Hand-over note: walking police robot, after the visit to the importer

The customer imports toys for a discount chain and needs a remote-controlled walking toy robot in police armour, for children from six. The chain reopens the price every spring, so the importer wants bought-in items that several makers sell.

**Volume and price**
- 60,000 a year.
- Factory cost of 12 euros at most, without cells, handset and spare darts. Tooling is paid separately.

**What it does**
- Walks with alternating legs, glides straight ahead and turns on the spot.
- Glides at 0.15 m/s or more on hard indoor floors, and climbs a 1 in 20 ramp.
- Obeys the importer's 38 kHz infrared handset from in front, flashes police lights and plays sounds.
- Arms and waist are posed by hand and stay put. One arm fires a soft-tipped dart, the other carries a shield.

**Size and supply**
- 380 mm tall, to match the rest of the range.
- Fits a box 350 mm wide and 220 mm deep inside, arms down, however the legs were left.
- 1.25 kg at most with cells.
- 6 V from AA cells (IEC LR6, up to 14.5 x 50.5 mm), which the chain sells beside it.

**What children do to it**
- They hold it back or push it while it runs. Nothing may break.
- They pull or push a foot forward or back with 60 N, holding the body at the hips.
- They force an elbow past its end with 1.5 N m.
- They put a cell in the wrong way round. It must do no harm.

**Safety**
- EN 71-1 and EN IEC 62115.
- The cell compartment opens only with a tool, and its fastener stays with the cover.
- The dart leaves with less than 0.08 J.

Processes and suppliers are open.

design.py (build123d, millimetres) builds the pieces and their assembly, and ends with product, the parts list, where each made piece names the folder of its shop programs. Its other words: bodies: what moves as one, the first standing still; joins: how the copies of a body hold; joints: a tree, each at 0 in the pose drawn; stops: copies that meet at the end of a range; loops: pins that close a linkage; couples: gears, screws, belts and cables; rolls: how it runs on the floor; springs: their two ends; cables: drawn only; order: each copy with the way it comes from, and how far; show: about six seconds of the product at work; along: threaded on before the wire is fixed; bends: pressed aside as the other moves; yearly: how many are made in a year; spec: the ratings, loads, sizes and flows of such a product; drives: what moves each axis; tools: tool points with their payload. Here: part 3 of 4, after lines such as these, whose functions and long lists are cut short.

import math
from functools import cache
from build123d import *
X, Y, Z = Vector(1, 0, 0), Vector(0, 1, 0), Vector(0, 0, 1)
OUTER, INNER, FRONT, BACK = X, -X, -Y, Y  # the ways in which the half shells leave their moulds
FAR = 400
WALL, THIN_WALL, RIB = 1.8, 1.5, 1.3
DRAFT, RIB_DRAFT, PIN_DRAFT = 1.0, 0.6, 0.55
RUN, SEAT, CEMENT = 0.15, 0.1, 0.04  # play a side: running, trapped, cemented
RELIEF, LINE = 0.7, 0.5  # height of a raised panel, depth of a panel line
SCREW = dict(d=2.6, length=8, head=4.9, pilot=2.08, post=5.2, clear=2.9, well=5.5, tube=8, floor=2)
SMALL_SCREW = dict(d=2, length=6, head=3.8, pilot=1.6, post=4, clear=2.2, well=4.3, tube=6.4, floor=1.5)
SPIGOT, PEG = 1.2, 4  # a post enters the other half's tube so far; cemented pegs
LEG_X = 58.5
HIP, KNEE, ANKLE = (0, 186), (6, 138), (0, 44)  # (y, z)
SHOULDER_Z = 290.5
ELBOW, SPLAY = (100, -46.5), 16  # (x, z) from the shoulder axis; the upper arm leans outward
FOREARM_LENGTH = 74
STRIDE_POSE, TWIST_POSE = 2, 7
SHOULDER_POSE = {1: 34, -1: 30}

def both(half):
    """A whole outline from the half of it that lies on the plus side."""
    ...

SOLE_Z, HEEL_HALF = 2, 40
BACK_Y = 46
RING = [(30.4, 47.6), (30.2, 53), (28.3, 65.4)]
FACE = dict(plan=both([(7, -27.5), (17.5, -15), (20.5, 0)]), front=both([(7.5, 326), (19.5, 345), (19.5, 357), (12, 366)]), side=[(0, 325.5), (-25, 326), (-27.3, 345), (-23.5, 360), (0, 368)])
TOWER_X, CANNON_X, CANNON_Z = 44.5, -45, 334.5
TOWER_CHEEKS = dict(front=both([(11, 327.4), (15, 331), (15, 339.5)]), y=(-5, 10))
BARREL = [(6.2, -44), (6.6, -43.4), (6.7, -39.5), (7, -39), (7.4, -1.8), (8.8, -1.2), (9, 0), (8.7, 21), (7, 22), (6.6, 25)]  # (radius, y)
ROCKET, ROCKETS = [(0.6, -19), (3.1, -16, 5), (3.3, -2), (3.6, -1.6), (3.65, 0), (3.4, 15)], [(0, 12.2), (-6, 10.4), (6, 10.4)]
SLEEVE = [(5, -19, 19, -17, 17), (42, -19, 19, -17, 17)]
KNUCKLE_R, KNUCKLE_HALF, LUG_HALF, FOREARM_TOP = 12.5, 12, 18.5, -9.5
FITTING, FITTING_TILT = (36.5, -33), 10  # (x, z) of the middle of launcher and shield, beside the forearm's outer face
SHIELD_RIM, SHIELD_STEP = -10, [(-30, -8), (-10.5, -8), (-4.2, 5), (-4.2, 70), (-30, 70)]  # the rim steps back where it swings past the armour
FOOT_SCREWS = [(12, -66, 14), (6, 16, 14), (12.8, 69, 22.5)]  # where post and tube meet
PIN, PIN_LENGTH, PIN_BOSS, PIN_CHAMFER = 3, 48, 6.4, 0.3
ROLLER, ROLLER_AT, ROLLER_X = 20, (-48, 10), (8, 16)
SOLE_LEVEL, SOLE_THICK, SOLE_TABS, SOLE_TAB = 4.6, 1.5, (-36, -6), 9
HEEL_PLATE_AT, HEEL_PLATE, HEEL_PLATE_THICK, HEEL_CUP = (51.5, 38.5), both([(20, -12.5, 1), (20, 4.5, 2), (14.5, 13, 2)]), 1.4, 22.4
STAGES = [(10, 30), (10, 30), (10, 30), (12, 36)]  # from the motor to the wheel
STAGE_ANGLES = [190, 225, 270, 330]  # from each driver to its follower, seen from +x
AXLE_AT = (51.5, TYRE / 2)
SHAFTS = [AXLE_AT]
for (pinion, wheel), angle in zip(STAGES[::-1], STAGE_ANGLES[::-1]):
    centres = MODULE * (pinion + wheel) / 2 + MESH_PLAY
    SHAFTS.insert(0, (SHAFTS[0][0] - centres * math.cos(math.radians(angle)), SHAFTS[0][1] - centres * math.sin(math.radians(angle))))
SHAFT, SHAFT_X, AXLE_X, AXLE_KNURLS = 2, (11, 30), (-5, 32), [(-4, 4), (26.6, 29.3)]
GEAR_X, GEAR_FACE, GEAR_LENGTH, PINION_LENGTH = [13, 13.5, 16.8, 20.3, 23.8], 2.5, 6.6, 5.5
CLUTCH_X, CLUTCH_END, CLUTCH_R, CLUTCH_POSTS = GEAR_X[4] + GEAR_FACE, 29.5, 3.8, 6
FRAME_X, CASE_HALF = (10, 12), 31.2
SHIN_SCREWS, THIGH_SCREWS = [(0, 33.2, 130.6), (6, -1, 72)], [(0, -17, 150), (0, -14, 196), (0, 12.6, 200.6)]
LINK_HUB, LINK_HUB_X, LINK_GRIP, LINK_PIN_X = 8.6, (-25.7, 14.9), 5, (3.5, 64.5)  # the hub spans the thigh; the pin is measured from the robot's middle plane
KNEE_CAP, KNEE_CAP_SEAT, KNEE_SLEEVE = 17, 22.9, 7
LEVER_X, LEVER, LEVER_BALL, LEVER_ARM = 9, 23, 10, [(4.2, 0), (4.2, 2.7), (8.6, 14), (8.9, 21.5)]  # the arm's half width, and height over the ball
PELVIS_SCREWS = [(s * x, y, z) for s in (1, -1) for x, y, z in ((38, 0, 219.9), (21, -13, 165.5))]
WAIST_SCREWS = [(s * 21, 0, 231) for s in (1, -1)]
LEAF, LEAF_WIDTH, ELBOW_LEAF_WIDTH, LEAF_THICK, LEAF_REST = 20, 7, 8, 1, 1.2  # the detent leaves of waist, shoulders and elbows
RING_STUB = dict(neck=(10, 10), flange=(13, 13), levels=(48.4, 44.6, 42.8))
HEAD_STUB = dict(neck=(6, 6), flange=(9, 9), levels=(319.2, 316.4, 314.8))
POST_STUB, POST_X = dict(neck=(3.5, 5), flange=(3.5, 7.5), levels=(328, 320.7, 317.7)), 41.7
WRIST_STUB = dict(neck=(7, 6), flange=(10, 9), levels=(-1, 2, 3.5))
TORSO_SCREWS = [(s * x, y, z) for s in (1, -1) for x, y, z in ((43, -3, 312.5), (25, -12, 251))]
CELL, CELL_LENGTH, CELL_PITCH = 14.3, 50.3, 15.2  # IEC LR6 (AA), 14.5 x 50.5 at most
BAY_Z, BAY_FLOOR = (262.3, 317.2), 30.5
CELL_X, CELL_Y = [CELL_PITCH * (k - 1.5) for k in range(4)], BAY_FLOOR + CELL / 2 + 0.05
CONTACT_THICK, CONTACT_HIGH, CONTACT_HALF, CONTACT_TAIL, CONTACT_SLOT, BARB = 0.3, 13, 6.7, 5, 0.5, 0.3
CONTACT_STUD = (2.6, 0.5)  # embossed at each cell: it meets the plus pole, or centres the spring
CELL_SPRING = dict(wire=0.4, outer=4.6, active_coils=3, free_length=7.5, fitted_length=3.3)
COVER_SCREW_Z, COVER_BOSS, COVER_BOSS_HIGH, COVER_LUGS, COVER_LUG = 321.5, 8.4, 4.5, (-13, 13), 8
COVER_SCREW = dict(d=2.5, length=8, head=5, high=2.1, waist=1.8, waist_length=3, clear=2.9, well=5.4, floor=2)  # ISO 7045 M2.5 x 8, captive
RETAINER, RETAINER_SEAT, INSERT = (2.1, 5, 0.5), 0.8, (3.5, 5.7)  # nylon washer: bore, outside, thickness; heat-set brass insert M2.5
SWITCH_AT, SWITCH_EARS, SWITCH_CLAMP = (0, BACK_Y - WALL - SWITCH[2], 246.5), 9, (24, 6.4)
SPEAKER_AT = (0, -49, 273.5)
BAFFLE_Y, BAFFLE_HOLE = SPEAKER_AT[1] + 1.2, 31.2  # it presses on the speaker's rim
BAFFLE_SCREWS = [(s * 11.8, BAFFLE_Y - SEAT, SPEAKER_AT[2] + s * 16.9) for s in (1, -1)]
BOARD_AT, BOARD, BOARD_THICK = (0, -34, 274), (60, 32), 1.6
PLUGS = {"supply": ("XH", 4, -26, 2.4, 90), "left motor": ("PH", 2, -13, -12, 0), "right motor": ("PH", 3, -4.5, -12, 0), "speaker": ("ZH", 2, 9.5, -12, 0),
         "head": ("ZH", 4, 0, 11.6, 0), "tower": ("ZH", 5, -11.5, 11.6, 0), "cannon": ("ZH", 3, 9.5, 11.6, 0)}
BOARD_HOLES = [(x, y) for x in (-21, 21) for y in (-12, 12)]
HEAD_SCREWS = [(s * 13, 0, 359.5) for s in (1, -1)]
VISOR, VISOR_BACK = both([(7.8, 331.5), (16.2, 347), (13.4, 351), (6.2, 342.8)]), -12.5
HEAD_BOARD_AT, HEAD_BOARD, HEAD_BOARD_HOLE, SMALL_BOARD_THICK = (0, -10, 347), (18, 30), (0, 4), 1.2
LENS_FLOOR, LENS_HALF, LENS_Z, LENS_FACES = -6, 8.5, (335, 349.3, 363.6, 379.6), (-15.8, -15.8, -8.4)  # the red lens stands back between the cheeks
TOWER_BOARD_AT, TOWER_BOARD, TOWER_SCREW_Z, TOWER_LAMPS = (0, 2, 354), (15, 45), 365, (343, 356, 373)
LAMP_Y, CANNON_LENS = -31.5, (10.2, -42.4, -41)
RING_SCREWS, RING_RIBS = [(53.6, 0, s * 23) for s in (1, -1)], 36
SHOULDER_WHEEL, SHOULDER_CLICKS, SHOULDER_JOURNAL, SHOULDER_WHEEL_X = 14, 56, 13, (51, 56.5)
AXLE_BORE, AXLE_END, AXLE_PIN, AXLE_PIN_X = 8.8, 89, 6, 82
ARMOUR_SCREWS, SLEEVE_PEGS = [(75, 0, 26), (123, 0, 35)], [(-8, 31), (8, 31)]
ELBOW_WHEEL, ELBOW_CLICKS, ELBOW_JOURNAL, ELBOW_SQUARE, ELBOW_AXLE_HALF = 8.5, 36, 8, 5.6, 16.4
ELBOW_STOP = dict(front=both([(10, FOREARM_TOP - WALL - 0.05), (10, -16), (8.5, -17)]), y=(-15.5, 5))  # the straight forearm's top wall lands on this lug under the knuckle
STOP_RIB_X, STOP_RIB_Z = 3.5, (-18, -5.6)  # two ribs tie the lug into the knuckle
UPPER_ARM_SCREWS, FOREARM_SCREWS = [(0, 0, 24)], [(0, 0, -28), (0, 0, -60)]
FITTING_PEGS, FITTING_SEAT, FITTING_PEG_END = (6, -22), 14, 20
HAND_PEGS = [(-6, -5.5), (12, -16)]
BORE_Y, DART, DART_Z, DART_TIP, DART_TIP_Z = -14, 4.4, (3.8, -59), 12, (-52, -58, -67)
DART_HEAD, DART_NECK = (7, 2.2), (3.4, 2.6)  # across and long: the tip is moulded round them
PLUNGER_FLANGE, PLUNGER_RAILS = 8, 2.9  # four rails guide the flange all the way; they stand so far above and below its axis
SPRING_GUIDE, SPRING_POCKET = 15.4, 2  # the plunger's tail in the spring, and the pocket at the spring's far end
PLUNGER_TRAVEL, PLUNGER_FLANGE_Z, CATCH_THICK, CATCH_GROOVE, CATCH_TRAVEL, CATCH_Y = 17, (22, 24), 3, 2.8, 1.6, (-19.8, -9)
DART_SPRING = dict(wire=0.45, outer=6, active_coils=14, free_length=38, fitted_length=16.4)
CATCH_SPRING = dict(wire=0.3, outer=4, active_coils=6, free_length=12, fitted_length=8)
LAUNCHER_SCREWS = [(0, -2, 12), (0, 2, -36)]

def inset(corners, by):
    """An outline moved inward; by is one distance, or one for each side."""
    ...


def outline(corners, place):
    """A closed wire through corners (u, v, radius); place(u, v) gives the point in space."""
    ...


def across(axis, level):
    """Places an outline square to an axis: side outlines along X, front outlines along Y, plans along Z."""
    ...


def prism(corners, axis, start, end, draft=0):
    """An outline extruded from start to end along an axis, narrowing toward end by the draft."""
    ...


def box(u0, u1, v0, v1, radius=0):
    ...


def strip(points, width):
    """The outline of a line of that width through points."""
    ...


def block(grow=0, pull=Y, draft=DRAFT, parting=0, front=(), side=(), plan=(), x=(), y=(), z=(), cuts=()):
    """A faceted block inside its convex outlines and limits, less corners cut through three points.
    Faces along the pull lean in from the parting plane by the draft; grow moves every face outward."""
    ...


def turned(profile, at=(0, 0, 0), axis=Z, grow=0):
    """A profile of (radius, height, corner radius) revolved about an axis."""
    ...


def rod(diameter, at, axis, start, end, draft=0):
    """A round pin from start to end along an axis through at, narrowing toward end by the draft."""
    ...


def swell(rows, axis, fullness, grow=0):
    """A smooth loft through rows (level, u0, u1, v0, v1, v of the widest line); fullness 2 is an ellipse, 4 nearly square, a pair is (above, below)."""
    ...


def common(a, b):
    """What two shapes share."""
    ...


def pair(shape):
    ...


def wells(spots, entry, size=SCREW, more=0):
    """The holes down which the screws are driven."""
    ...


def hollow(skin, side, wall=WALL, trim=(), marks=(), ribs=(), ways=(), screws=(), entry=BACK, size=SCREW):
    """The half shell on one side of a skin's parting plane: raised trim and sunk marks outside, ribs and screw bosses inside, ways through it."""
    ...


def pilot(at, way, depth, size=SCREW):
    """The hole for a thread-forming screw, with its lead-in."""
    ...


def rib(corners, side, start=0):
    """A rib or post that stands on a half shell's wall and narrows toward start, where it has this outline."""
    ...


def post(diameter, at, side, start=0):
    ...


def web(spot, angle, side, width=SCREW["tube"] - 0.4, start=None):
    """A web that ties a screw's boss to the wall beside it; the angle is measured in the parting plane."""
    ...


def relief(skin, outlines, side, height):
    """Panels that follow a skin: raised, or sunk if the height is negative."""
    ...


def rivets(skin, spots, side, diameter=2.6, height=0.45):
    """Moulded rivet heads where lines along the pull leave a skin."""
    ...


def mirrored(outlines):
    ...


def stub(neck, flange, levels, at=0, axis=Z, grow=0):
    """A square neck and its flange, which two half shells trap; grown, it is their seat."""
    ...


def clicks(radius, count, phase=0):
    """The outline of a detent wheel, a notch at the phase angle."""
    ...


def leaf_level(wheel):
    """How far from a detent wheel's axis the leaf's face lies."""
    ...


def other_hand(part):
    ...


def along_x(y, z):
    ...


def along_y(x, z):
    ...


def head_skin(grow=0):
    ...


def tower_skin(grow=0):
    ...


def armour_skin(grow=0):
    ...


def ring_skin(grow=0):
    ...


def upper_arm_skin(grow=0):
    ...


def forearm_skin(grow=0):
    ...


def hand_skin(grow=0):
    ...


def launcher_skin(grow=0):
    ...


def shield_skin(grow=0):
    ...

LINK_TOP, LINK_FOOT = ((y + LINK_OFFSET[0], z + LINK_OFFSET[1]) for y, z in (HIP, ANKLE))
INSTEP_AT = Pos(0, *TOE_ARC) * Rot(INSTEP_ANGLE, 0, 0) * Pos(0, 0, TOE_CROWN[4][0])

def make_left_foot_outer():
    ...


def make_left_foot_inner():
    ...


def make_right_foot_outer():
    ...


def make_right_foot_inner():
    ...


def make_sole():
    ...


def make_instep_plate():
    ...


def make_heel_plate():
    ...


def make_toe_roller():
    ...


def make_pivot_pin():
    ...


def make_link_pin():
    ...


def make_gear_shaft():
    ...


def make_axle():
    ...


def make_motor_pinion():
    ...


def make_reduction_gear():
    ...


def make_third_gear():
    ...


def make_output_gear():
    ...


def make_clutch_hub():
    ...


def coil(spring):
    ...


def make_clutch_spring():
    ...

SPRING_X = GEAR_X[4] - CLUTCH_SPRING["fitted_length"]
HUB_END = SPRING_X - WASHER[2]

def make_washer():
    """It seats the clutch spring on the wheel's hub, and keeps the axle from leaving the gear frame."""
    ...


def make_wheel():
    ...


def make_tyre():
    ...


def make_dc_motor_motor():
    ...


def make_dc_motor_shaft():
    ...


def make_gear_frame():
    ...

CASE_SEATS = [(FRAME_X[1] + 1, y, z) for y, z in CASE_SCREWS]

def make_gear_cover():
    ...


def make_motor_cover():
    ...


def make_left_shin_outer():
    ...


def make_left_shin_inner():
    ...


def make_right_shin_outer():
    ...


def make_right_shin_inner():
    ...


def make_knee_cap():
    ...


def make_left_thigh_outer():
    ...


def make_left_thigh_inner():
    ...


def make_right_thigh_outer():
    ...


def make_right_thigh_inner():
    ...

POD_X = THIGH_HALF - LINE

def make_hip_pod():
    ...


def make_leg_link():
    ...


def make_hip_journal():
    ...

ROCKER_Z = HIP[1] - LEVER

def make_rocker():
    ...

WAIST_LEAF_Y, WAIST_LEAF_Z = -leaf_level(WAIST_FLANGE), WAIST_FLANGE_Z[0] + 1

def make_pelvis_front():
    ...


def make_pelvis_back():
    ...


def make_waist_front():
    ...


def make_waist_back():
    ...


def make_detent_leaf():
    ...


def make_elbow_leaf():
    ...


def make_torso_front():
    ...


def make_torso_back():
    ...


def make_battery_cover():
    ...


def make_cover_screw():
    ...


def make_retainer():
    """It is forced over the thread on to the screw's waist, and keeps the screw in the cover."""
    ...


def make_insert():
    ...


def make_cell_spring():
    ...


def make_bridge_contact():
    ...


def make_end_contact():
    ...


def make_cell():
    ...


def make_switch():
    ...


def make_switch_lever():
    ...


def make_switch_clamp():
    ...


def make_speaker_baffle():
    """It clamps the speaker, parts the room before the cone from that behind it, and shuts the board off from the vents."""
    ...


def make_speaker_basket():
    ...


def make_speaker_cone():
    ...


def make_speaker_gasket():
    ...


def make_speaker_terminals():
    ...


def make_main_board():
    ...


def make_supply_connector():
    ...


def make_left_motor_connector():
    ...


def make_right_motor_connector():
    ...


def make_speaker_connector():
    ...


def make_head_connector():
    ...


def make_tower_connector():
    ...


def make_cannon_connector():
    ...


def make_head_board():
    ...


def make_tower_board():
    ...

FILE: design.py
def tapping_screw(size, length=None):
    radius, length, high = size["d"] / 2, length or size["length"], 0.83 * size["d"]
    with BuildPart() as screw:
        with BuildSketch(Plane.XZ):
            Polygon((0, -length), (0.2 * radius, -length), (radius, 1.6 * radius - length), (radius, 0), (size["head"] / 2, 0), (size["head"] / 2, 0.55 * high), (size["head"] / 3, high), (0, high), align=None)
        revolve(axis=Axis.Z)
        with Locations((0, 0, high)), PolarLocations(0, 2, angular_range=180):  # cross recess
            Box(size["d"], 0.22 * size["d"], high, mode=Mode.SUBTRACT)
    return screw.part


def make_screw():
    return tapping_screw(SCREW)


def make_small_screw():
    return tapping_screw(SMALL_SCREW)


def make_tower_screw():
    return tapping_screw(SMALL_SCREW, 8)


# ======== head, tower and cannon ========
def visor_plug(grow=0):
    return prism(inset(VISOR, -grow), Y, VISOR_BACK + 2 * grow, -32, RIB_DRAFT)


def head_ways(side):
    return [rod(8, (0, 0, 0), Z, 310, 326), *pair(block(x=(14, 21.6), y=(-7, 5.5), z=(335.6, 339.4))), *[visor_plug(CEMENT)] * (side == FRONT)]


HEAD_BOARD_SCREW = (0, HEAD_BOARD_AT[1] - SMALL_BOARD_THICK, HEAD_BOARD_AT[2] + HEAD_BOARD_HOLE[1])


def head_half(side):
    ears = [turned([(2.2, -10.5), (3.6, -9), (3.9, 0), (3.6, 7), (2.4, 8)], along_y(s * 19.8, 337.5), Y) for s in (1, -1)]
    trim, ribs = [*ears, stub(**HEAD_STUB)], []
    if side == FRONT:
        trim += [relief(head_skin, [both([(6.9, 327.4), (7.6, 330.2)]), both([(9.5, 357.6), (11.5, 360.5)]), *mirrored([strip([(9.3, 331.6), (17.6, 346.6)], 1.5)])], side, RELIEF),
                 *rivets(head_skin, [along_y(s * 4.7, 347.8) for s in (1, -1)], side, 3)]
        marks = [*(rod(3, along_y(s * 19.8, 337.5), Y, -9.5, -12) for s in (1, -1)), relief(head_skin, [both([(4.2, 364.4), (3, 368)])], side, -0.4)]
        ribs += [post(SMALL_SCREW["post"], HEAD_BOARD_SCREW, side), rib(box(-5, 5, 360.5, 361.7), side, -HEAD_BOARD_SCREW[1])]
    else:
        trim += [block(x=(s * 7 - 2, s * 7 + 2), side=[(16, 333), (19, 336), (19, 346), (16, 349)]) for s in (1, -1)]
        trim += pair(block(x=(6, 9.7), side=[(18.5, 356), (21.6, 358), (21.6, 364.5), (18.5, 367)]))  # ribs beside the crest
        marks = [rod(2.6, along_y(0, 340), Y, 17 - LINE, 20), prism(box(-3, 3, 359, 366), Y, 20.5 - LINE, 25)]
    with BuildPart() as head:
        add(hollow(head_skin, side, THIN_WALL, trim, marks, ribs, head_ways(side), HEAD_SCREWS))
        if side == FRONT:
            add(pilot(HEAD_BOARD_SCREW, side, 11, SMALL_SCREW), mode=Mode.SUBTRACT)
    return head.part


def make_head_front():
    return head_half(FRONT)


def make_head_back():
    return head_half(BACK)


def make_visor():
    face = lambda grow: block(grow, **FACE)
    with BuildPart() as visor:
        add(common(visor_plug(), face(-0.2)))
        add(common(visor_plug(-1.05), face(-1.5)), mode=Mode.SUBTRACT)
        add(prism(inset(VISOR, 1.05), Y, VISOR_BACK + 1, VISOR_BACK - 2.2, RIB_DRAFT), mode=Mode.SUBTRACT)
    return visor.part


POST_SEAT = 324.45
TOWER_POST = POST_X - TOWER_X


def post_notch(at, inward):
    """The way by which the wires leave a post's flange."""
    return prism(box(at, at + 6 * inward, 315, 320.2), Y, -1.6, 1.6)


def tower_ways():
    return [rod(4, (TOWER_POST, 0, 0), Z, 315, 331), post_notch(TOWER_POST, -1)]


def tower_half(side):
    at, board = along_y(0, TOWER_SCREW_Z), TOWER_BOARD_AT[1]
    trim = [stub(**POST_STUB, at=TOWER_POST), block(x=(-5, 7.5), y=(-6.5, 6.5), z=(POST_SEAT, 328.3)),
            *(block(x=(s * 11.3 - 0.6, s * 11.3 + 0.6), y=(-5, 7), z=(low, high)) for s in (1, -1) for low, high in ((347, 351), (369, 372))), block(x=(-11.7, 11.7), y=(-4, 4), z=(353.5, 366.5))]
    marks = [prism(corners, Y, 7.5 - LINE, 9) for corners in (box(-6, 6, 350, 368.5), *mirrored([strip([(8, 376.5), (6, 371.5)], 1), strip([(8, 342.5), (6, 347.5)], 1)]))]
    marks += [prism(both([(0.6, 329.8), (0.6, 333), (8, 333), (8, 334.2)]), Y, TOWER_CHEEKS["y"][1] - LINE, 12)]
    with BuildPart() as tower:
        add(hollow(tower_skin, side, THIN_WALL, trim, marks * (side == BACK), ways=tower_ways()))
        if side == FRONT:  # the screw clamps the lamp board between post and tube
            add(rod(SMALL_SCREW["post"] + 0.4, at, Y, LENS_FLOOR + 0.5, board - SMALL_BOARD_THICK, RIB_DRAFT))
            add([pilot((0, board - SMALL_BOARD_THICK, TOWER_SCREW_Z), side, 5.85, SMALL_SCREW), *(rod(5, along_y(0, z), Y, LENS_FLOOR - 1, 0) for z in TOWER_LAMPS)], mode=Mode.SUBTRACT)
            add([prism(box(s * 8.2, s * x, 345, 355), Y, LENS_FLOOR + 1, y, DRAFT) for s in (1, -1) for x, y in ((9.7, 1.8), (10.4, 0))])  # tongues that locate the back
        else:
            add(rod(SMALL_SCREW["tube"], at, Y, board, 7, -RIB_DRAFT))
            add([*wells([(0, board, TOWER_SCREW_Z)], BACK, SMALL_SCREW), rod(SMALL_SCREW["clear"], at, Y, 0, 6)], mode=Mode.SUBTRACT)
    return tower.part


def make_tower_front():
    return tower_half(FRONT)


def make_tower_back():
    return tower_half(BACK)


def tower_lens(level, ribbed):
    low, high = LENS_Z[level] + CEMENT, LENS_Z[level + 1] - CEMENT
    skin = lambda grow=0: block(grow, draft=RIB_DRAFT, x=(-LENS_HALF - 0.02, LENS_HALF + 0.02), z=(low - 0.02, high + 0.02), y=(LENS_FACES[level], 5))
    with BuildPart() as lens:
        add(skin())
        if ribbed:  # flutes that spread the light
            add(relief(skin, [box(x - 0.5, x + 0.5, low + 2.5, high - 2.5) for x in (-5, -1.7, 1.7, 5)], FRONT, 0.3))
        add([skin(-1.2), prism(box(-20, 20, 320, 390), Y, LENS_FLOOR, 10)], mode=Mode.SUBTRACT)
    return lens.part


def make_white_lens():
    return tower_lens(0, False)


def make_blue_lens():
    return tower_lens(1, True)


def make_red_lens():
    return tower_lens(2, True)


CANNON_POST = -POST_X - CANNON_X
CANNON_SCREW = (0, 0, ROCKETS[0][1])


def cannon_ways():
    return [rod(3.6, (CANNON_POST, 0, 0), Z, -20, -3), post_notch(CANNON_POST, 1).translate((0, 0, -CANNON_Z))]


def cannon_bores(side):
    """The room in the barrel behind the lamp's seat, or in the breech."""
    return turned([(5, LAMP_Y), (5.4, 3)] if side == FRONT else [(6.6, -1), (6.35, 20), (4.8, 23.4)], axis=Y)


def cannon_muzzle():
    return turned([(CANNON_LENS[0] / 2 + CEMENT, -45), (CANNON_LENS[0] / 2 + CEMENT, CANNON_LENS[2]), (4.4, CANNON_LENS[2]), (4.3, LAMP_Y - THIN_WALL)], axis=Y)


def cannon_half(side):
    with BuildPart() as cannon:
        add([turned(BARREL, axis=Y), *(turned(ROCKET, (x, 0, z), Y) for x, z in ROCKETS), block(front=both([(2.5, 5.5), (6, 9), (6, 11)]), y=(-11, 13))])  # barrel, three rockets, their saddle
        add([stub(**POST_STUB, at=CANNON_POST).translate((0, 0, -CANNON_Z)), block(x=(-3.8, 5.5), y=(-12, 6), z=(POST_SEAT - CANNON_Z, -4.5))])
        add(Solid.make_cylinder(FAR, FAR, Plane((0, 0, 0), z_dir=-side)), mode=Mode.SUBTRACT)
        if side == FRONT:  # a spigot that locates the breech
            add(rod(13.1, (0, 0, 0), Y, -0.5, 2, 2) - prism(box(CANNON_POST - 1.9, CANNON_POST + 1.9, -8, 0), Y, 0, 3))
        add([cannon_bores(side), *cannon_ways(), *(rod(3.4, (x, 0, z), side, 0, 13, RIB_DRAFT) for x, z in ROCKETS[1:])], mode=Mode.SUBTRACT)
        if side == FRONT:
            add([cannon_muzzle(), rod(5 + 2 * CEMENT, (0, 0, 0), Y, -40, -20), pilot(CANNON_SCREW, side, 14, SMALL_SCREW)], mode=Mode.SUBTRACT)
        else:
            add([*wells([CANNON_SCREW], BACK, SMALL_SCREW), rod(SMALL_SCREW["clear"], CANNON_SCREW, Y, -1, 3)], mode=Mode.SUBTRACT)
    return cannon.part


def make_cannon_front():
    return cannon_half(FRONT)


def make_cannon_back():
    return cannon_half(BACK)


def make_cannon_lens():
    with BuildPart() as lens:
        Cylinder(CANNON_LENS[0] / 2, CANNON_LENS[2] - CANNON_LENS[1], align=(Align.CENTER, Align.CENTER, Align.MIN))
        split(bisect_by=Plane.YZ.offset(CANNON_LENS[0] / 2 - 0.2), keep=Keep.BOTTOM)  # a flat for the gate
    return lens.part


def make_lamp():
    with BuildPart() as lamp:
        add([turned([(2.9, 0), (2.9, 1), (2.5, 1), (2.5, 8.6, 2.4)]), prism(box(-1.5, 1.5, -0.25, 0.25), Z, -4, 0.5)])
    return lamp.part


# ======== arms ========
SHOULDER_LEAF = (sum(SHOULDER_WHEEL_X) / 2, leaf_level(SHOULDER_WHEEL))
UPPER_ARM_AT = Pos(ELBOW[0], 0, ELBOW[1]) * Rot(0, -SPLAY, 0)
FITTING_AT = Pos(FITTING[0], 0, FITTING[1]) * Rot(0, FITTING_TILT, 0)


def ring_ways():
    return [rod(SHOULDER_JOURNAL + 2 * RUN, (0, 0, 0), X, 40, 70)]


def ring_half(side):
    x, z = SHOULDER_LEAF
    start, end = RING[1], RING[2]
    groove = prism([(start[0] - 0.22, 0), (start[0] + 0.5, -1.3), (start[0] + 0.5, 1.3)], Z, -5, 14)
    groove = Pos(start[1], 0, 0) * Rot(0, 90, 0) * Pos(start[0], 0, 0) * Rot(0, -math.degrees(math.atan2(start[0] - end[0], end[1] - start[1])), 0) * Pos(-start[0], 0, 0) * groove
    grooves = [Rot(360 * (k + 0.5) / RING_RIBS, 0, 0) * groove for k in range(RING_RIBS)]
    sockets = [rib(box(RING[0][1], end[1], s * (z - 1.2), s * (z + LEAF_THICK + 1.2)), side, LEAF / 2 - LEAF_REST) for s in (1, -1)]
    with BuildPart() as ring:
        add(hollow(ring_skin, side, trim=[stub(**RING_STUB, axis=X)], marks=[g for g in grooves if g.center().dot(side) > 0], ribs=sockets + [web(at, 180, side) for at in RING_SCREWS if side == BACK], ways=ring_ways(), screws=RING_SCREWS))
        add([prism(box(x - LEAF_WIDTH / 2 - SEAT, x + LEAF_WIDTH / 2 + SEAT, s * (z - SEAT), s * (z + LEAF_THICK)), Y, -LEAF / 2 - SEAT, LEAF / 2 + SEAT) for s in (1, -1)], mode=Mode.SUBTRACT)
    return ring.part


def make_shoulder_ring_front():
    return ring_half(FRONT)


def make_shoulder_ring_back():
    return ring_half(BACK)


def axle_pin_hole():
    return rod(AXLE_PIN + SEAT, (AXLE_PIN_X, 0, 0), Y, -SHOULDER_JOURNAL / 2 - 0.2, 40)


def axle_tube(grow=0):
    """The shoulder axle's end in the armour; grown, it is its seat."""
    return rod(SHOULDER_JOURNAL + 2 * grow, (0, 0, 0), X, RING[2][1] - WALL - 0.5, AXLE_END + grow, PIN_DRAFT)


def make_shoulder_axle():
    journal, (back, front) = SHOULDER_JOURNAL / 2, SHOULDER_WHEEL_X
    inner, outer = RING[0][1] + WALL + 0.35, RING[2][1] - WALL - 0.35
    with BuildPart() as axle:
        add([turned([(journal - 0.05, 45), (journal, inner), (journal + 1.45, inner), (journal + 1.5, back), (journal + 1.35, outer)], axis=X), axle_tube(),
             prism(clicks(SHOULDER_WHEEL, SHOULDER_CLICKS, 90 + SHOULDER_POSE[1]), X, back, front)])
        add([*(rod(AXLE_BORE, (0, 0, 0), X, front, end, -PIN_DRAFT) for end in (44, AXLE_END + 1)), axle_pin_hole(),
             rod(24, (0, 0, 0), X, back + 2.2, front, -DRAFT) - rod(17, (0, 0, 0), X, back, front + 1, DRAFT)], mode=Mode.SUBTRACT)
    return axle.part


def armour_ways():
    return [axle_tube(SEAT / 2), UPPER_ARM_AT * common(swell(SLEEVE, Z, 2.6, 0.25), block(x=(-30, 30), y=(-30, 30), z=(7, 37.4)))]


@cache
def armour_half(side):
    pin, face, deck = (AXLE_PIN_X, 0, 0), SHOULDER_JOURNAL / 2, SLEEVE_PEGS[0][1]
    pegs = [(UPPER_ARM_AT * Pos(x, 0, z)).position for x, z in SLEEVE_PEGS]
    end = Pos(134.2, 0, 22) * Rot(0, 9.9, 0)  # the louvres in the outer end
    louvres = [end * block(x=(-1, 1.4), z=(z - 1.6, z + 1.6), y=(-half, half)) for z, half in ((-17, 12), (-10.5, 16), (-4, 17.5), (2.5, 17), (9, 16), (15.5, 14), (22, 11))]
    louvres += [end * block(x=(-1.1, 0.7), side=both([(12.5, -20.5), (19, -11.5), (20, 2), (17, 17), (12, 25.3)])), end * block(x=(-0.9, 1.6), y=(-1.3, 1.3), z=(-19.3, 24.2))]  # their plate, and a bar down the middle
    vents = lambda x, z, count: [strip([(x + 3.2 * k, z + 1.05 * k - 3.2), (x + 3.2 * k + 0.7, z + 1.05 * k + 3.2)], 1.9) for k in range(count)]
    if side == FRONT:
        trim = [relief(armour_skin, [[(67.5, -6), (79, -2.5), (82, -4.5), (99, 1), (103, 9), (127, 17), (132, 32), (108, 29), (101, 24), (67.5, 16)],
                                     [(105.5, -14), (104.5, -5, 1), (114, 0), (127, 2, 2), (124, -8, 6), (115, -15, 3)]], side, RELIEF),
                relief(armour_skin, [[(109, -11), (109, -6), (117, -2.5), (122, -3), (118, -10)]], side, 2 * RELIEF)]
        marks = [relief(armour_skin, [*vents(105.5, 5.2, 7), box(71, 79, -23, -15), box(88, 96, -19.5, -13.5),
                                      strip([(69, 21), (90, 26), (92, 30.5), (107, 34), (114, 41), (117, 50)], 1.4), strip([(70, 27), (86, 30.6), (88, 34.5), (104, 38)], 1.2)], side, -LINE)]
    else:
        trim, marks = [], [relief(armour_skin, [*vents(103, -12, 6), strip([(67.5, -6), (86, -1), (88, 4), (106, 8), (113, 20), (114, 41), (117, 50)], 1.4)], side, -LINE)]
    ribs = [post(AXLE_PIN + 2.8, pin, side, face), rib(box(AXLE_PIN_X - RIB / 2, AXLE_PIN_X + RIB / 2, -19.5, 14), side)]  # the axle's second bearing
    ribs += [UPPER_ARM_AT * rib(corners, side) for corners in (box(-32, 40, deck - RIB / 2, deck + RIB / 2), *(box(s * 19, s * (19 + RIB), 5, deck) for s in (1, -1)))]  # they cradle the upper arm
    with BuildPart() as armour:
        add(hollow(armour_skin, side, trim=trim + louvres, marks=marks, ribs=ribs, ways=armour_ways(), screws=ARMOUR_SCREWS))
        add([common(post(PEG, at, side, 12.5), armour_skin(-WALL / 2)) for at in pegs])  # pegs that hold the upper arm
        if side == FRONT:  # a pin through the axle, into the back half
            add(rod(AXLE_PIN + 0.04, pin, BACK, -face - 0.5, face + 3, PIN_DRAFT))
            add(rod(3.8, pin, FRONT, -face - 3.1, 28.5, PIN_DRAFT), mode=Mode.SUBTRACT)
        else:
            add(rod(AXLE_PIN - SEAT, pin, BACK, 0, 28, RIB_DRAFT), mode=Mode.SUBTRACT)
    return armour.part


def make_left_armour_front():
    return armour_half(FRONT)


def make_left_armour_back():
    return armour_half(BACK)


def make_right_armour_front():
    return other_hand(armour_half(FRONT))


def make_right_armour_back():
    return other_hand(armour_half(BACK))


ELBOW_LEAF_Z = leaf_level(ELBOW_WHEEL)


def upper_arm_ways():
    return [rod(ELBOW_JOURNAL + 2 * RUN, (0, 0, 0), X, -15, 15)]


def upper_arm_half(side):
    ledges = [rib(box(s * (LEAF / 2 - LEAF_REST), s * KNUCKLE_HALF, ELBOW_LEAF_Z - 1.3, ELBOW_LEAF_Z + LEAF_THICK + 1.3), side) for s in (1, -1)]
    stop_ribs = pair(rib(box(STOP_RIB_X - RIB / 2, STOP_RIB_X + RIB / 2, *STOP_RIB_Z), side)) * (side == FRONT)
    marks = [relief(upper_arm_skin, mirrored([strip([(7.5, 22.5), (9.5, 26.5)], 0.9)]), side, -0.4)] * (side == FRONT)
    with BuildPart() as arm:
        add(hollow(upper_arm_skin, side, marks=marks, ribs=ledges + stop_ribs, ways=upper_arm_ways(), screws=UPPER_ARM_SCREWS))
        if side == FRONT:
            add(hollow(lambda grow=0: block(grow, **ELBOW_STOP), side, THIN_WALL, ribs=stop_ribs))
        add(prism(box(-LEAF / 2 - SEAT, LEAF / 2 + SEAT, ELBOW_LEAF_Z - SEAT, ELBOW_LEAF_Z + LEAF_THICK), Y, -ELBOW_LEAF_WIDTH / 2 - SEAT, ELBOW_LEAF_WIDTH / 2 + SEAT), mode=Mode.SUBTRACT)
        add([rod(PEG + 0.25, along_y(x, z), side, 10, 20) for x, z in SLEEVE_PEGS], mode=Mode.SUBTRACT)
    return arm.part


def make_upper_arm_front():
    return upper_arm_half(FRONT)


def make_upper_arm_back():
    return upper_arm_half(BACK)


def make_elbow_axle():
    shoulder, journal, half = KNUCKLE_HALF - WALL - 0.3, ELBOW_JOURNAL / 2, ELBOW_SQUARE / 2
    with BuildPart() as axle:
        add([turned([(journal, -KNUCKLE_HALF), (journal, -shoulder), (journal + 1, -shoulder), (journal + 1.1, 0), (journal + 1, shoulder), (journal, shoulder), (journal, KNUCKLE_HALF)], axis=X),
             prism(clicks(ELBOW_WHEEL, ELBOW_CLICKS, 90), X, -1.7, 1.7), *(prism(box(-half, half, -half, half, 0.6), X, s * (KNUCKLE_HALF - 0.5), s * ELBOW_AXLE_HALF, PIN_DRAFT) for s in (1, -1))])
        add([rod(3.2, (0, 0, 0), X, 0, s * (ELBOW_AXLE_HALF + 1), -PIN_DRAFT) for s in (1, -1)], mode=Mode.SUBTRACT)
    return axle.part


def forearm_ways():
    gap, half = KNUCKLE_HALF + 0.3, ELBOW_SQUARE / 2 + 0.05
    return [rod(2 * KNUCKLE_R + 0.6, (0, 0, 0), X, -gap, gap), prism(box(-gap, gap, FOREARM_TOP - 0.01, 20), Y, -30, KNUCKLE_R - 0.08), prism(box(-half, half, -half, half), X, -ELBOW_AXLE_HALF - SEAT, ELBOW_AXLE_HALF + SEAT),
            stub(**WRIST_STUB, grow=SEAT).translate((0, 0, -FOREARM_LENGTH)), *(FITTING_AT * rod(PEG + 2 * CEMENT, (0, 0, z), -X, 5, FITTING_PEG_END + 0.3) for z in FITTING_PEGS)]


@cache
def forearm_half(side):
    ribs = [*(rib(box(s * 13, s * LUG_HALF, -4.4, 4.4), side) for s in (1, -1)), *(FITTING_AT * rib(box(-18.5, -17.2, z - 4.5, z + 4.5), side) for z in FITTING_PEGS)]
    if side == FRONT:
        trim = [relief(forearm_skin, [[(2, -12), (19, -11.5), (19, -38), (9, -36), (1, -46), (0, -56), (14, -59), (12.5, -65), (-8, -65), (-9, -50), (-3, -32)]], side, RELIEF),
                *rivets(lambda: forearm_skin(RELIEF), [along_y(4.2, -19)], side, 4, 0.6)]
        marks = [relief(forearm_skin, [strip([(-18, -13), (-13, -21), (-4.6, -29)], 0.9), strip([(-13, -67.5), (12.5, -67.5)], 0.9)], side, -0.4)]
    else:
        trim, marks = [], [relief(forearm_skin, [strip([(-17, -47), (17, -47)], 0.9), strip([(-13, -67.5), (12.5, -67.5)], 0.9)], side, -0.4)]
    return hollow(forearm_skin, side, trim=trim, marks=marks, ribs=ribs, ways=forearm_ways(), screws=FOREARM_SCREWS)


def make_left_forearm_front():
    return forearm_half(FRONT)


def make_left_forearm_back():
    return forearm_half(BACK)


def make_right_forearm_front():
    return other_hand(forearm_half(FRONT))


def make_right_forearm_back():
    return other_hand(forearm_half(BACK))


@cache
def hand_half(side):
    joints = [strip([(6.5, -19), (16, -22.5)], 0.7), strip([(1.5, -27.5), (6, -32)], 0.7), strip([(-5, -29.5), (-4, -36)], 0.7), strip([(-20, -14.5), (-12, -12.5)], 0.7)]
    with BuildPart() as hand:
        add(hollow(hand_skin, side, THIN_WALL, [stub(**WRIST_STUB)], [relief(hand_skin, joints[:3 + (side == FRONT)], side, -0.4)], [post(4.8, along_y(*at), side) for at in HAND_PEGS], hand_ways()))
        for at in HAND_PEGS:
            if side == FRONT:
                add(rod(2.42, along_y(*at), BACK, -1, 3, PIN_DRAFT))
            else:
                add(rod(2.4 + 2 * CEMENT, along_y(*at), BACK, 0, 10, PIN_DRAFT), mode=Mode.SUBTRACT)
    return hand.part


def hand_ways():
    return [block(x=(-5.3, 5.3), y=(-4.3, 4.3), z=(-3, 6))]


def make_left_hand_front():
    return hand_half(FRONT)


def make_left_hand_back():
    return hand_half(BACK)


def make_right_hand_front():
    return other_hand(hand_half(FRONT))


def make_right_hand_back():
    return other_hand(hand_half(BACK))


def seated(shape, s):
    """A fitting's foot, cut back to the face of the forearm on that side."""
    forearm = FITTING_AT.inverse() * forearm_skin(CEMENT)
    return shape - (forearm if s > 0 else forearm.mirror(Plane.YZ))


def make_shield():
    with BuildPart() as shield:
        add(shield_skin())
        add([prism(corners, X, level - 0.5, level + 1.2, 15) for corners, level in ((both([(9, 41), (12, 33), (12, 11)]), 6), (both([(10, 0), (10, -12), (6, -22)]), 5))])
        add([prism(box(s * 17.5, s * 22, 17, 39), X, 2.6, 5.5, 4) for s in (1, -1)] + [rod(4.5, (0, y, -38), X, 1.5, 3.6, 5) for y in (-5, 5)])
        add(relief(shield_skin, [*mirrored([strip([(19, -2), (19, -26), (15, -40)], 1.2)]), box(-9, 9, -31, -29.8), box(-12, 12, 47.5, 48.7)], X, -0.4), mode=Mode.SUBTRACT)  # panel lines
        add([shield_skin(-THIN_WALL), prism(box(-50, 50, -70, 70), X, -30, SHIELD_RIM), prism(SHIELD_STEP, Y, -40, 40)], mode=Mode.SUBTRACT)
        for z, wall in zip(FITTING_PEGS, (5.2, 4.2)):  # pegs that plug into the forearm, each on a cross of ribs
            add([rod(PEG - 0.1, (0, 0, z), X, -FITTING_PEG_END, wall, -PIN_DRAFT), *(seated(prism(corners, X, -FITTING_SEAT, wall, -RIB_DRAFT), 1) for corners in (box(-4.5, 4.5, z - 0.5, z + 0.5), box(-0.5, 0.5, z - 3.5, z + 3.5)))])
    return shield.part


# ======== dart launcher, on the right forearm: its outer half leaves toward -x ========
BORE = (0, BORE_Y, 0)
SPRING_SEAT_Z = PLUNGER_FLANGE_Z[1] + DART_SPRING["fitted_length"]


def launcher_ways():
    stop, pocket = PLUNGER_FLANGE_Z[0] - PLUNGER_TRAVEL, SPRING_SEAT_Z - SPRING_POCKET
    return [rod(DART + 2 * RUN, BORE, Z, -60, stop), rod(PLUNGER_FLANGE + 2 * RUN + SEAT, BORE, Z, stop, pocket), rod(DART_SPRING["outer"] + 0.5, BORE, Z, pocket, SPRING_SEAT_Z),
            rod(4.4 + 2 * RUN, (0, 0, 0), Y, -30, BORE_Y - 4),
            rod(CATCH_SPRING["outer"] + 0.5, (0, 0, 0), Y, CATCH_Y[1] - 0.5, CATCH_Y[1] + CATCH_TRAVEL + 0.5)]  # the catch's spring passes between the guides


def launcher_half(side):
    gap, stop = CATCH_THICK / 2 + RUN, PLUNGER_FLANGE_Z[0] - PLUNGER_TRAVEL
    guides = [rib(box(-23, CATCH_Y[1] + CATCH_TRAVEL, low, high), side) for low, high in ((-gap - RIB, -gap), (gap, stop), (-30, -30 + RIB), (SPRING_SEAT_Z - SPRING_POCKET, SPRING_SEAT_Z + 1))]
    guides += [rib(box(y - RIB / 2, y + RIB / 2, stop - 1, SPRING_SEAT_Z), side) for y in (BORE_Y - PLUNGER_RAILS, BORE_Y + PLUNGER_RAILS)]
    seat = CATCH_Y[1] + CATCH_SPRING["fitted_length"]
    guides += [rib(box(seat, seat + RIB, -4, 4), side), rib(box(CATCH_Y[1] + CATCH_TRAVEL, CATCH_Y[1] + CATCH_TRAVEL + RIB, -gap - RIB, gap + RIB), side, 2.6), rib(box(-23, CATCH_Y[1], -gap - 0.5, gap + 0.5), side, 4.5 + RUN)]
    trim = [turned([(3.6, -23.6), (4.4, -22.6), (4.5, -20.5)], axis=Y), turned([(1.5, -54), (3.5, -52.5), (3.7, -50)], (0, 8, 0))]
    marks = [prism(corners, X, -7.3 + LINE, -8) for corners in (*(box(-15, -7, z - 0.6, z + 0.6) for z in (-41, -35)), box(-3, -1.5, -36, -12), box(1, 2.5, -36, -12))]
    marks += [prism(strip([(-15, 17), (-15, -2), (-9, -6)], 1.2), X, -9.5 + LINE, -10), *(prism(box(-11, 0, z - 0.6, z + 0.6), X, -15.5 + LINE, -16) for z in (23.5, 27.5, 31.5))]
    with BuildPart() as launcher:
        add(hollow(launcher_skin, side, THIN_WALL, trim, marks * (side == INNER), guides, launcher_ways(), LAUNCHER_SCREWS, X, SMALL_SCREW))
        if side == X:
            for z, wall in zip(FITTING_PEGS, (8.5, 6.3)):  # pegs that plug into the forearm, each on a foot
                add([rod(PEG - 0.1, (0, 0, z), X, FITTING_PEG_END, wall, -PIN_DRAFT), seated(rod(PEG + 3, (0, 0, z), X, FITTING_SEAT, wall, -PIN_DRAFT), -1)])
            add([rod(2, (0, 0, z), X, 5, FITTING_PEG_END - 1.2, PIN_DRAFT) for z in FITTING_PEGS], mode=Mode.SUBTRACT)
    return launcher.part


def make_launcher_outer():
    return launcher_half(-X)


def make_launcher_inner():
    return launcher_half(X)


def make_plunger():
    r, flange, (back, front), nose = DART / 2, PLUNGER_FLANGE / 2, PLUNGER_FLANGE_Z, DART_Z[0]
    with BuildPart() as plunger:
        with BuildSketch(Plane.XZ):  # nose, flange, the spring's guide
            Polygon((0, nose), (r - 0.4, nose), (r, nose + 0.4), (r, back), (flange - 0.4, back), (flange, back + 0.4), (flange, front - 0.4), (flange - 0.4, front), (r, front), (r, front + SPRING_GUIDE - 2),
                    (r - 0.8, front + SPRING_GUIDE), (0, front + SPRING_GUIDE), align=None)
        revolve(axis=Axis.Z)
    return plunger.part

def make_firing_button():
    top, bottom = CATCH_Y
    with BuildPart() as button:
        with BuildSketch():
            add(Face(outline(box(-4.5, 4.5, top, bottom, 0.5), across(Z, 0))))
            with Locations((0, BORE_Y + CATCH_GROOVE / 2 + SEAT - 2.8)):  # the window's lower edge catches the dart
                RectangleRounded(DART + 0.6, 5.6, 0.8, mode=Mode.SUBTRACT)
        extrude(amount=CATCH_THICK / 2, both=True)
        add([turned([(2.2, -27, 1.5), (2.2, top + 0.01)], axis=Y), rod(2.9, (0, 0, 0), Y, bottom - 0.5, bottom + 3)])
    return button.part


def make_dart_spring():
    return coil(DART_SPRING)


def make_catch_spring():
    return coil(CATCH_SPRING)


def dart_nose():
    """The shaft's end with its neck and mushroom head, from the nose."""
    (head, thick), (neck, long) = DART_HEAD, DART_NECK
    return turned([(head / 2 - 1, 0), (head / 2, 1), (head / 2, thick), (neck / 2, thick), (neck / 2, thick + long), (DART / 2, thick + long + 0.5), (DART / 2, 10)])


def make_dart_shaft():
    r, neck, groove, (tail, nose) = DART / 2, CATCH_GROOVE / 2, CATCH_THICK / 2, DART_Z
    with BuildPart() as shaft:
        with BuildSketch(Plane.XZ):  # the cone at the tail pushes the catch aside, which then drops into the groove
            Polygon((0, nose + 10), (r, nose + 10), (r, -groove - 1.1), (neck, -groove - 0.1), (neck, groove), (r, groove), (r, groove + 0.5), (r - 1.2, tail), (0, tail), align=None)
        revolve(axis=Axis.Z)
        add(dart_nose().translate((0, 0, nose)))
    return shaft.part


def make_dart_tip():
    with BuildPart() as tip:
        for z, radius in zip(DART_TIP_Z, (4.2, DART_TIP / 2, 2.2)):
            with BuildSketch(Plane.XY.offset(z - DART_Z[1])):
                RegularPolygon(radius, 6)
        loft(ruled=True)
        add(dart_nose(), mode=Mode.SUBTRACT)
    return tip.part


# ======== where everything stands ========
SIDES, NAMES = (1, -1), {1: "Left", -1: "Right"}
HERE = Location()


def turn(at, axis, angle):
    return Location(at) * Location((0, 0, 0), axis, angle) * Location(-Vector(at))


def facing(at, way, x=None):
    """A place whose z points along way."""
    return Plane(at, x_dir=x or (Y if way.X else X), z_dir=way).location


def leg_at(s):
    return Pos(s * LEG_X, 0, 0) * turn(along_x(*HIP), X, s * STRIDE_POSE)


def foot_at(s):
    return leg_at(s) * turn(along_x(*ANKLE), X, -s * STRIDE_POSE)


def arm_at(s):
    return TORSO_AT * Pos(0, 0, SHOULDER_Z) * Rot(-SHOULDER_POSE[s], 0, 0)


def elbow_at(s):
    return arm_at(s) * Pos(s * ELBOW[0], 0, ELBOW[1]) * Rot(0, -s * SPLAY, 0)


def fitting_at(s):
    return elbow_at(s) * Pos(s * FITTING[0], 0, FITTING[1]) * Rot(0, s * FITTING_TILT, 0)


def ring_at(s):
    return TORSO_AT * Pos(0, 0, SHOULDER_Z) * Rot(0, 90 - 90 * s, 0)


def rocker_angle(stride):
    return math.degrees(math.atan(LEVER * math.sin(math.radians(stride)) / LEVER_X))


def gear_at(s, k, x=None):
    return foot_at(s) * facing((GEAR_X[k] if x is None else x, *SHAFTS[k]), X) * Rot(0, 0, GEAR_PHASES[k])


def heads(at, spots, entry=BACK, size=SCREW, s=1):
    """The places of screws that are driven from the entry side; s = -1 is the other hand."""
    entry = Vector(s * entry.X, entry.Y, entry.Z)
    return [at * facing(Vector(s * x, y, z) + entry * size["floor"], entry) for x, y, z in spots]


TORSO_AT = Rot(0, 0, TWIST_POSE)
TOWER_AT, CANNON_AT, LAUNCHER_AT = TORSO_AT * Pos(TOWER_X, 0, 0), TORSO_AT * Pos(CANNON_X, 0, CANNON_Z), fitting_at(-1)
MAIN_BOARD_AT, SPEAKER_PLACE, SWITCH_PLACE = TORSO_AT * facing(BOARD_AT, BACK, -X), TORSO_AT * facing(SPEAKER_AT, FRONT), TORSO_AT * facing(SWITCH_AT, BACK, -X)
COVER_SCREW_AT = TORSO_AT * facing((0, BACK_Y, COVER_SCREW_Z), BACK)
ROCKER_POSE = rocker_angle(STRIDE_POSE)
GEAR_PHASES = [0]
for (pinion, wheel), angle in zip(STAGES, STAGE_ANGLES):
    GEAR_PHASES.append(angle + 180 + 180 / wheel - (GEAR_PHASES[-1] - angle) * pinion / wheel)
CELL_Z = BAY_Z[0] + CONTACT_SLOT / 2 + CONTACT_THICK / 2, BAY_Z[1] - CONTACT_SLOT / 2 - CONTACT_THICK / 2  # the contacts' faces


def contact_at(x, top):
    return TORSO_AT * facing((x, BAY_FLOOR + 0.05, CELL_Z[top]), -Z if top else Z, -X if top else X) * Pos(0, 0, -CONTACT_THICK)


def on_board(name):
    """A connector's place, in the torso's frame."""
    x, y, angle = PLUGS[name][2:]
    return facing(BOARD_AT, BACK, -X) * Pos(x, y, BOARD_THICK) * Rot(0, 0, angle)


def cell_at(k):
    """The cells stand in turn with their plus ends down and up, each pressed against a stud by the spring at its minus end."""
    plus = Z if k % 2 else -Z
    return TORSO_AT * facing((CELL_X[k], CELL_Y, CELL_Z[k % 2]), plus) * Pos(0, 0, -CONTACT_STUD[1] - CELL_LENGTH)


SCREWS = {"pelvis": heads(HERE, PELVIS_SCREWS), "waist": heads(TORSO_AT, WAIST_SCREWS), "torso": heads(TORSO_AT, TORSO_SCREWS), "head": heads(TORSO_AT, HEAD_SCREWS),
          "board": [MAIN_BOARD_AT * Pos(x, y, BOARD_THICK) for x, y in BOARD_HOLES]}
for s in SIDES:
    SCREWS |= {("case", s): heads(foot_at(s), CASE_SEATS, X), ("foot", s): heads(foot_at(s), FOOT_SCREWS, INNER, s=s), ("shin", s): heads(leg_at(s), SHIN_SCREWS, INNER, s=s),
               ("thigh", s): heads(leg_at(s), THIGH_SCREWS, INNER, s=s), ("ring", s): heads(ring_at(s), RING_SCREWS), ("armour", s): heads(arm_at(s), ARMOUR_SCREWS, s=s),
               ("upper arm", s): heads(elbow_at(s), UPPER_ARM_SCREWS), ("forearm", s): heads(elbow_at(s), FOREARM_SCREWS)}
SMALL_SCREWS = {"switch": [TORSO_AT * facing((s * SWITCH_EARS, SWITCH_AT[1] - WALL, SWITCH_AT[2]), FRONT) for s in SIDES],
                "baffle": [TORSO_AT * facing((x, BAFFLE_Y + THIN_WALL, z), BACK) for x, _, z in BAFFLE_SCREWS],
                "head": [TORSO_AT * facing(Vector(HEAD_BOARD_SCREW) + Y * SMALL_BOARD_THICK, BACK)],
                "cannon": heads(CANNON_AT, [CANNON_SCREW], size=SMALL_SCREW),
                "launcher": heads(LAUNCHER_AT, LAUNCHER_SCREWS, X, SMALL_SCREW)}
LEAVES = {"waist": [facing((0, WAIST_LEAF_Y, WAIST_LEAF_Z), BACK)]}
for s in SIDES:
    LEAVES |= {("ring", s): [ring_at(s) * facing((SHOULDER_LEAF[0], 0, way * SHOULDER_LEAF[1]), Z * -way, Y) for way in (1, -1)]}

if __name__ == "__main__":
    screw, small_screw, leaf = make_screw(), make_small_screw(), make_detent_leaf()
    cell, cell_spring, bridge_contact, end_contact = make_cell(), make_cell_spring(), make_bridge_contact(), make_end_contact()
    sole, instep_plate, heel_plate, toe_roller, pivot_pin = make_sole(), make_instep_plate(), make_heel_plate(), make_toe_roller(), make_pivot_pin()
    gear_frame, gear_cover, motor_cover, motor, motor_shaft = make_gear_frame(), make_gear_cover(), make_motor_cover(), make_dc_motor_motor(), make_dc_motor_shaft()
    pinion, reduction_gear, third_gear, output_gear, gear_shaft = make_motor_pinion(), make_reduction_gear(), make_third_gear(), make_output_gear(), make_gear_shaft()
    clutch_hub, clutch_spring, washer, axle, wheel, tyre = make_clutch_hub(), make_clutch_spring(), make_washer(), make_axle(), make_wheel(), make_tyre()
    knee_cap, hip_pod, leg_link, link_pin, hip_journal = make_knee_cap(), make_hip_pod(), make_leg_link(), make_link_pin(), make_hip_journal()
    ring_front, ring_back, shoulder_axle = make_shoulder_ring_front(), make_shoulder_ring_back(), make_shoulder_axle()
    upper_arm_front, upper_arm_back, elbow_axle, elbow_leaf = make_upper_arm_front(), make_upper_arm_back(), make_elbow_axle(), make_elbow_leaf()
    wrist, outward = Pos(0, 0, -FOREARM_LENGTH), {1: HERE, -1: Rot(0, 0, 180)}
    assembly = Compound(children=[
        HERE * make_pelvis_front(),  # Pelvis front-1
        HERE * make_pelvis_back(),  # Pelvis back-1
        *[facing((s * LINK_PIN_X[0], *LINK_TOP), X * s) * link_pin for s in SIDES],  # Link pin
        Pos(0, 0, ROCKER_Z) * Rot(0, 0, ROCKER_POSE) * make_rocker(),  # Rocker-1
        *[turn(along_x(*HIP), X, s * STRIDE_POSE) * Pos(0, *HIP) * outward[s] * hip_journal for s in SIDES],  # Hip journal
        leg_at(1) * make_left_thigh_outer(),  # Left thigh outer-1
        leg_at(1) * make_left_thigh_inner(),  # Left thigh inner-1
        leg_at(-1) * make_right_thigh_outer(),  # Right thigh outer-1
        leg_at(-1) * make_right_thigh_inner(),  # Right thigh inner-1
        *[leg_at(s) * outward[s] * Pos(POD_X, 0, 0) * hip_pod for s in SIDES],  # Hip pod
        leg_at(1) * make_left_shin_outer(),  # Left shin outer-1
        leg_at(1) * make_left_shin_inner(),  # Left shin inner-1
        leg_at(-1) * make_right_shin_outer(),  # Right shin outer-1
        leg_at(-1) * make_right_shin_inner(),  # Right shin inner-1
        *[leg_at(s) * facing((way * KNEE_CAP_SEAT, *KNEE), X * way) * knee_cap for s in SIDES for way in (s, -s)],  # Knee cap
        *[foot_at(s) * turn(along_x(*LINK_FOOT), X, s * STRIDE_POSE) * facing(along_x(*LINK_FOOT), X * s, Y * s) * leg_link for s in SIDES],  # Leg link
        foot_at(1) * make_left_foot_outer(),  # Left foot outer-1
        foot_at(1) * make_left_foot_inner(),  # Left foot inner-1
        foot_at(-1) * make_right_foot_outer(),  # Right foot outer-1
        foot_at(-1) * make_right_foot_inner(),  # Right foot inner-1
        *[foot_at(s) * Pos(0, 0, SOLE_LEVEL) * sole for s in SIDES],  # Sole
        *[foot_at(s) * INSTEP_AT * instep_plate for s in SIDES],  # Instep plate
        *[foot_at(s) * facing((way * HEEL_HALF, *HEEL_PLATE_AT), X * way, Y * way) * heel_plate for s in SIDES for way in (s, -s)],  # Heel plate
        *[foot_at(s) * facing(along_x(*ROLLER_AT), X * way) * toe_roller for s in SIDES for way in (s, -s)],  # Toe roller
        *[foot_at(s) * facing((-PIN_LENGTH / 2, *at), X) * pivot_pin for s in SIDES for at in (ROLLER_AT, ANKLE, LINK_FOOT)],  # Pivot pin
        *[foot_at(s) * gear_frame for s in SIDES],  # Gear frame
        *[foot_at(s) * gear_cover for s in SIDES],  # Gear cover
        *[foot_at(s) * motor_cover for s in SIDES],  # Motor cover
        *[gear_at(s, 0, FRAME_X[0]) * motor for s in SIDES],  # Motor
        *[gear_at(s, 0, FRAME_X[0]) * motor_shaft for s in SIDES],  # Motor shaft
        *[gear_at(s, 0) * pinion for s in SIDES],  # Motor pinion
        *[gear_at(s, k) * reduction_gear for s in SIDES for k in (1, 2)],  # Reduction gear
        *[gear_at(s, 3) * third_gear for s in SIDES],  # Third gear
        *[gear_at(s, 4) * output_gear for s in SIDES],  # Output gear
        *[gear_at(s, k, SHAFT_X[0]) * gear_shaft for s in SIDES for k in (1, 2, 3)],  # Gear shaft
        *[gear_at(s, 4, CLUTCH_X) * clutch_hub for s in SIDES],  # Clutch hub
        *[gear_at(s, 4, SPRING_X) * clutch_spring for s in SIDES],  # Clutch spring
        *[gear_at(s, 4, HUB_END) * washer for s in SIDES],  # Washer
        *[gear_at(s, 4, AXLE_X[0]) * axle for s in SIDES],  # Axle
        *[gear_at(s, 4, 0) * wheel for s in SIDES],  # Wheel
        *[foot_at(s) * facing(along_x(*AXLE_AT), X) * tyre for s in SIDES],  # Tyre
        TORSO_AT * make_waist_front(),  # Waist front-1
        TORSO_AT * make_waist_back(),  # Waist back-1
        TORSO_AT * make_torso_front(),  # Torso front-1
        TORSO_AT * make_torso_back(),  # Torso back-1
        TORSO_AT * make_battery_cover(),  # Battery cover-1
        COVER_SCREW_AT * Pos(0, 0, COVER_SCREW["floor"]) * make_cover_screw(),  # Cover screw-1
        COVER_SCREW_AT * Pos(0, 0, RETAINER_SEAT - RETAINER[2] - SEAT) * make_retainer(),  # Retainer-1
        COVER_SCREW_AT * make_insert(),  # Insert-1
        *[contact_at(x, top) * bridge_contact for x, top in ((-CELL_PITCH, True), (0, False), (CELL_PITCH, True))],  # Bridge contact
        *[contact_at(x, False) * end_contact for x in CELL_X[::3]],  # End contact
        *[cell_at(k) * cell for k in range(4)],  # Cell
        *[cell_at(k) * Pos(0, 0, -CELL_SPRING["fitted_length"]) * cell_spring for k in range(4)],  # Cell spring
        SWITCH_PLACE * make_switch(),  # Switch-1
        SWITCH_PLACE * make_switch_lever(),  # Switch lever-1
        SWITCH_PLACE * make_switch_clamp(),  # Switch clamp-1
        SPEAKER_PLACE * make_speaker_basket(),  # Speaker basket-1
        SPEAKER_PLACE * make_speaker_cone(),  # Speaker cone-1
        SPEAKER_PLACE * make_speaker_gasket(),  # Speaker gasket-1
        SPEAKER_PLACE * make_speaker_terminals(),  # Speaker terminals-1
        TORSO_AT * facing((0, BAFFLE_Y, SPEAKER_AT[2]), FRONT) * make_speaker_baffle(),  # Speaker baffle-1
        MAIN_BOARD_AT * make_main_board(),  # Main board-1
        TORSO_AT * on_board("supply") * make_supply_connector(),  # Supply connector-1
        TORSO_AT * on_board("left motor") * make_left_motor_connector(),  # Left motor connector-1
        TORSO_AT * on_board("right motor") * make_right_motor_connector(),  # Right motor connector-1
        TORSO_AT * on_board("speaker") * make_speaker_connector(),  # Speaker connector-1
        TORSO_AT * on_board("head") * make_head_connector(),  # Head connector-1
        TORSO_AT * on_board("tower") * make_tower_connector(),  # Tower connector-1
        TORSO_AT * on_board("cannon") * make_cannon_connector(),  # Cannon connector-1
        TORSO_AT * make_head_front(),  # Head front-1
        TORSO_AT * make_head_back(),  # Head back-1
        TORSO_AT * make_visor(),  # Visor-1
        TORSO_AT * facing(HEAD_BOARD_AT, FRONT) * make_head_board(),  # Head board-1
        TOWER_AT * make_tower_front(),  # Tower front-1
        TOWER_AT * make_tower_back(),  # Tower back-1
        TOWER_AT * make_white_lens(),  # White lens-1
        TOWER_AT * make_blue_lens(),  # Blue lens-1
        TOWER_AT * make_red_lens(),  # Red lens-1
        TOWER_AT * facing(TOWER_BOARD_AT, FRONT) * make_tower_board(),  # Tower board-1
        TOWER_AT * facing((0, TOWER_BOARD_AT[1] + SMALL_SCREW["floor"], TOWER_SCREW_Z), BACK) * make_tower_screw(),  # Tower screw-1
        CANNON_AT * make_cannon_front(),  # Cannon front-1
        CANNON_AT * make_cannon_back(),  # Cannon back-1
        CANNON_AT * facing((0, CANNON_LENS[2], 0), FRONT) * make_cannon_lens(),  # Cannon lens-1
        CANNON_AT * facing((0, LAMP_Y + 1, 0), FRONT) * make_lamp(),  # Lamp-1
        *[ring_at(s) * ring_front for s in SIDES],  # Shoulder ring front
        *[ring_at(s) * ring_back for s in SIDES],  # Shoulder ring back
        *[arm_at(s) * Rot(0, 90 - 90 * s, 0) * shoulder_axle for s in SIDES],  # Shoulder axle
        arm_at(1) * make_left_armour_front(),  # Left armour front-1
        arm_at(1) * make_left_armour_back(),  # Left armour back-1
        arm_at(-1) * make_right_armour_front(),  # Right armour front-1
        arm_at(-1) * make_right_armour_back(),  # Right armour back-1
        *[elbow_at(s) * upper_arm_front for s in SIDES],  # Upper arm front
        *[elbow_at(s) * upper_arm_back for s in SIDES],  # Upper arm back
        *[elbow_at(s) * elbow_axle for s in SIDES],  # Elbow axle
        *[elbow_at(s) * facing((0, 0, ELBOW_LEAF_Z), -Z) * elbow_leaf for s in SIDES],  # Elbow leaf
        elbow_at(1) * make_left_forearm_front(),  # Left forearm front-1
        elbow_at(1) * make_left_forearm_back(),  # Left forearm back-1
        elbow_at(-1) * make_right_forearm_front(),  # Right forearm front-1
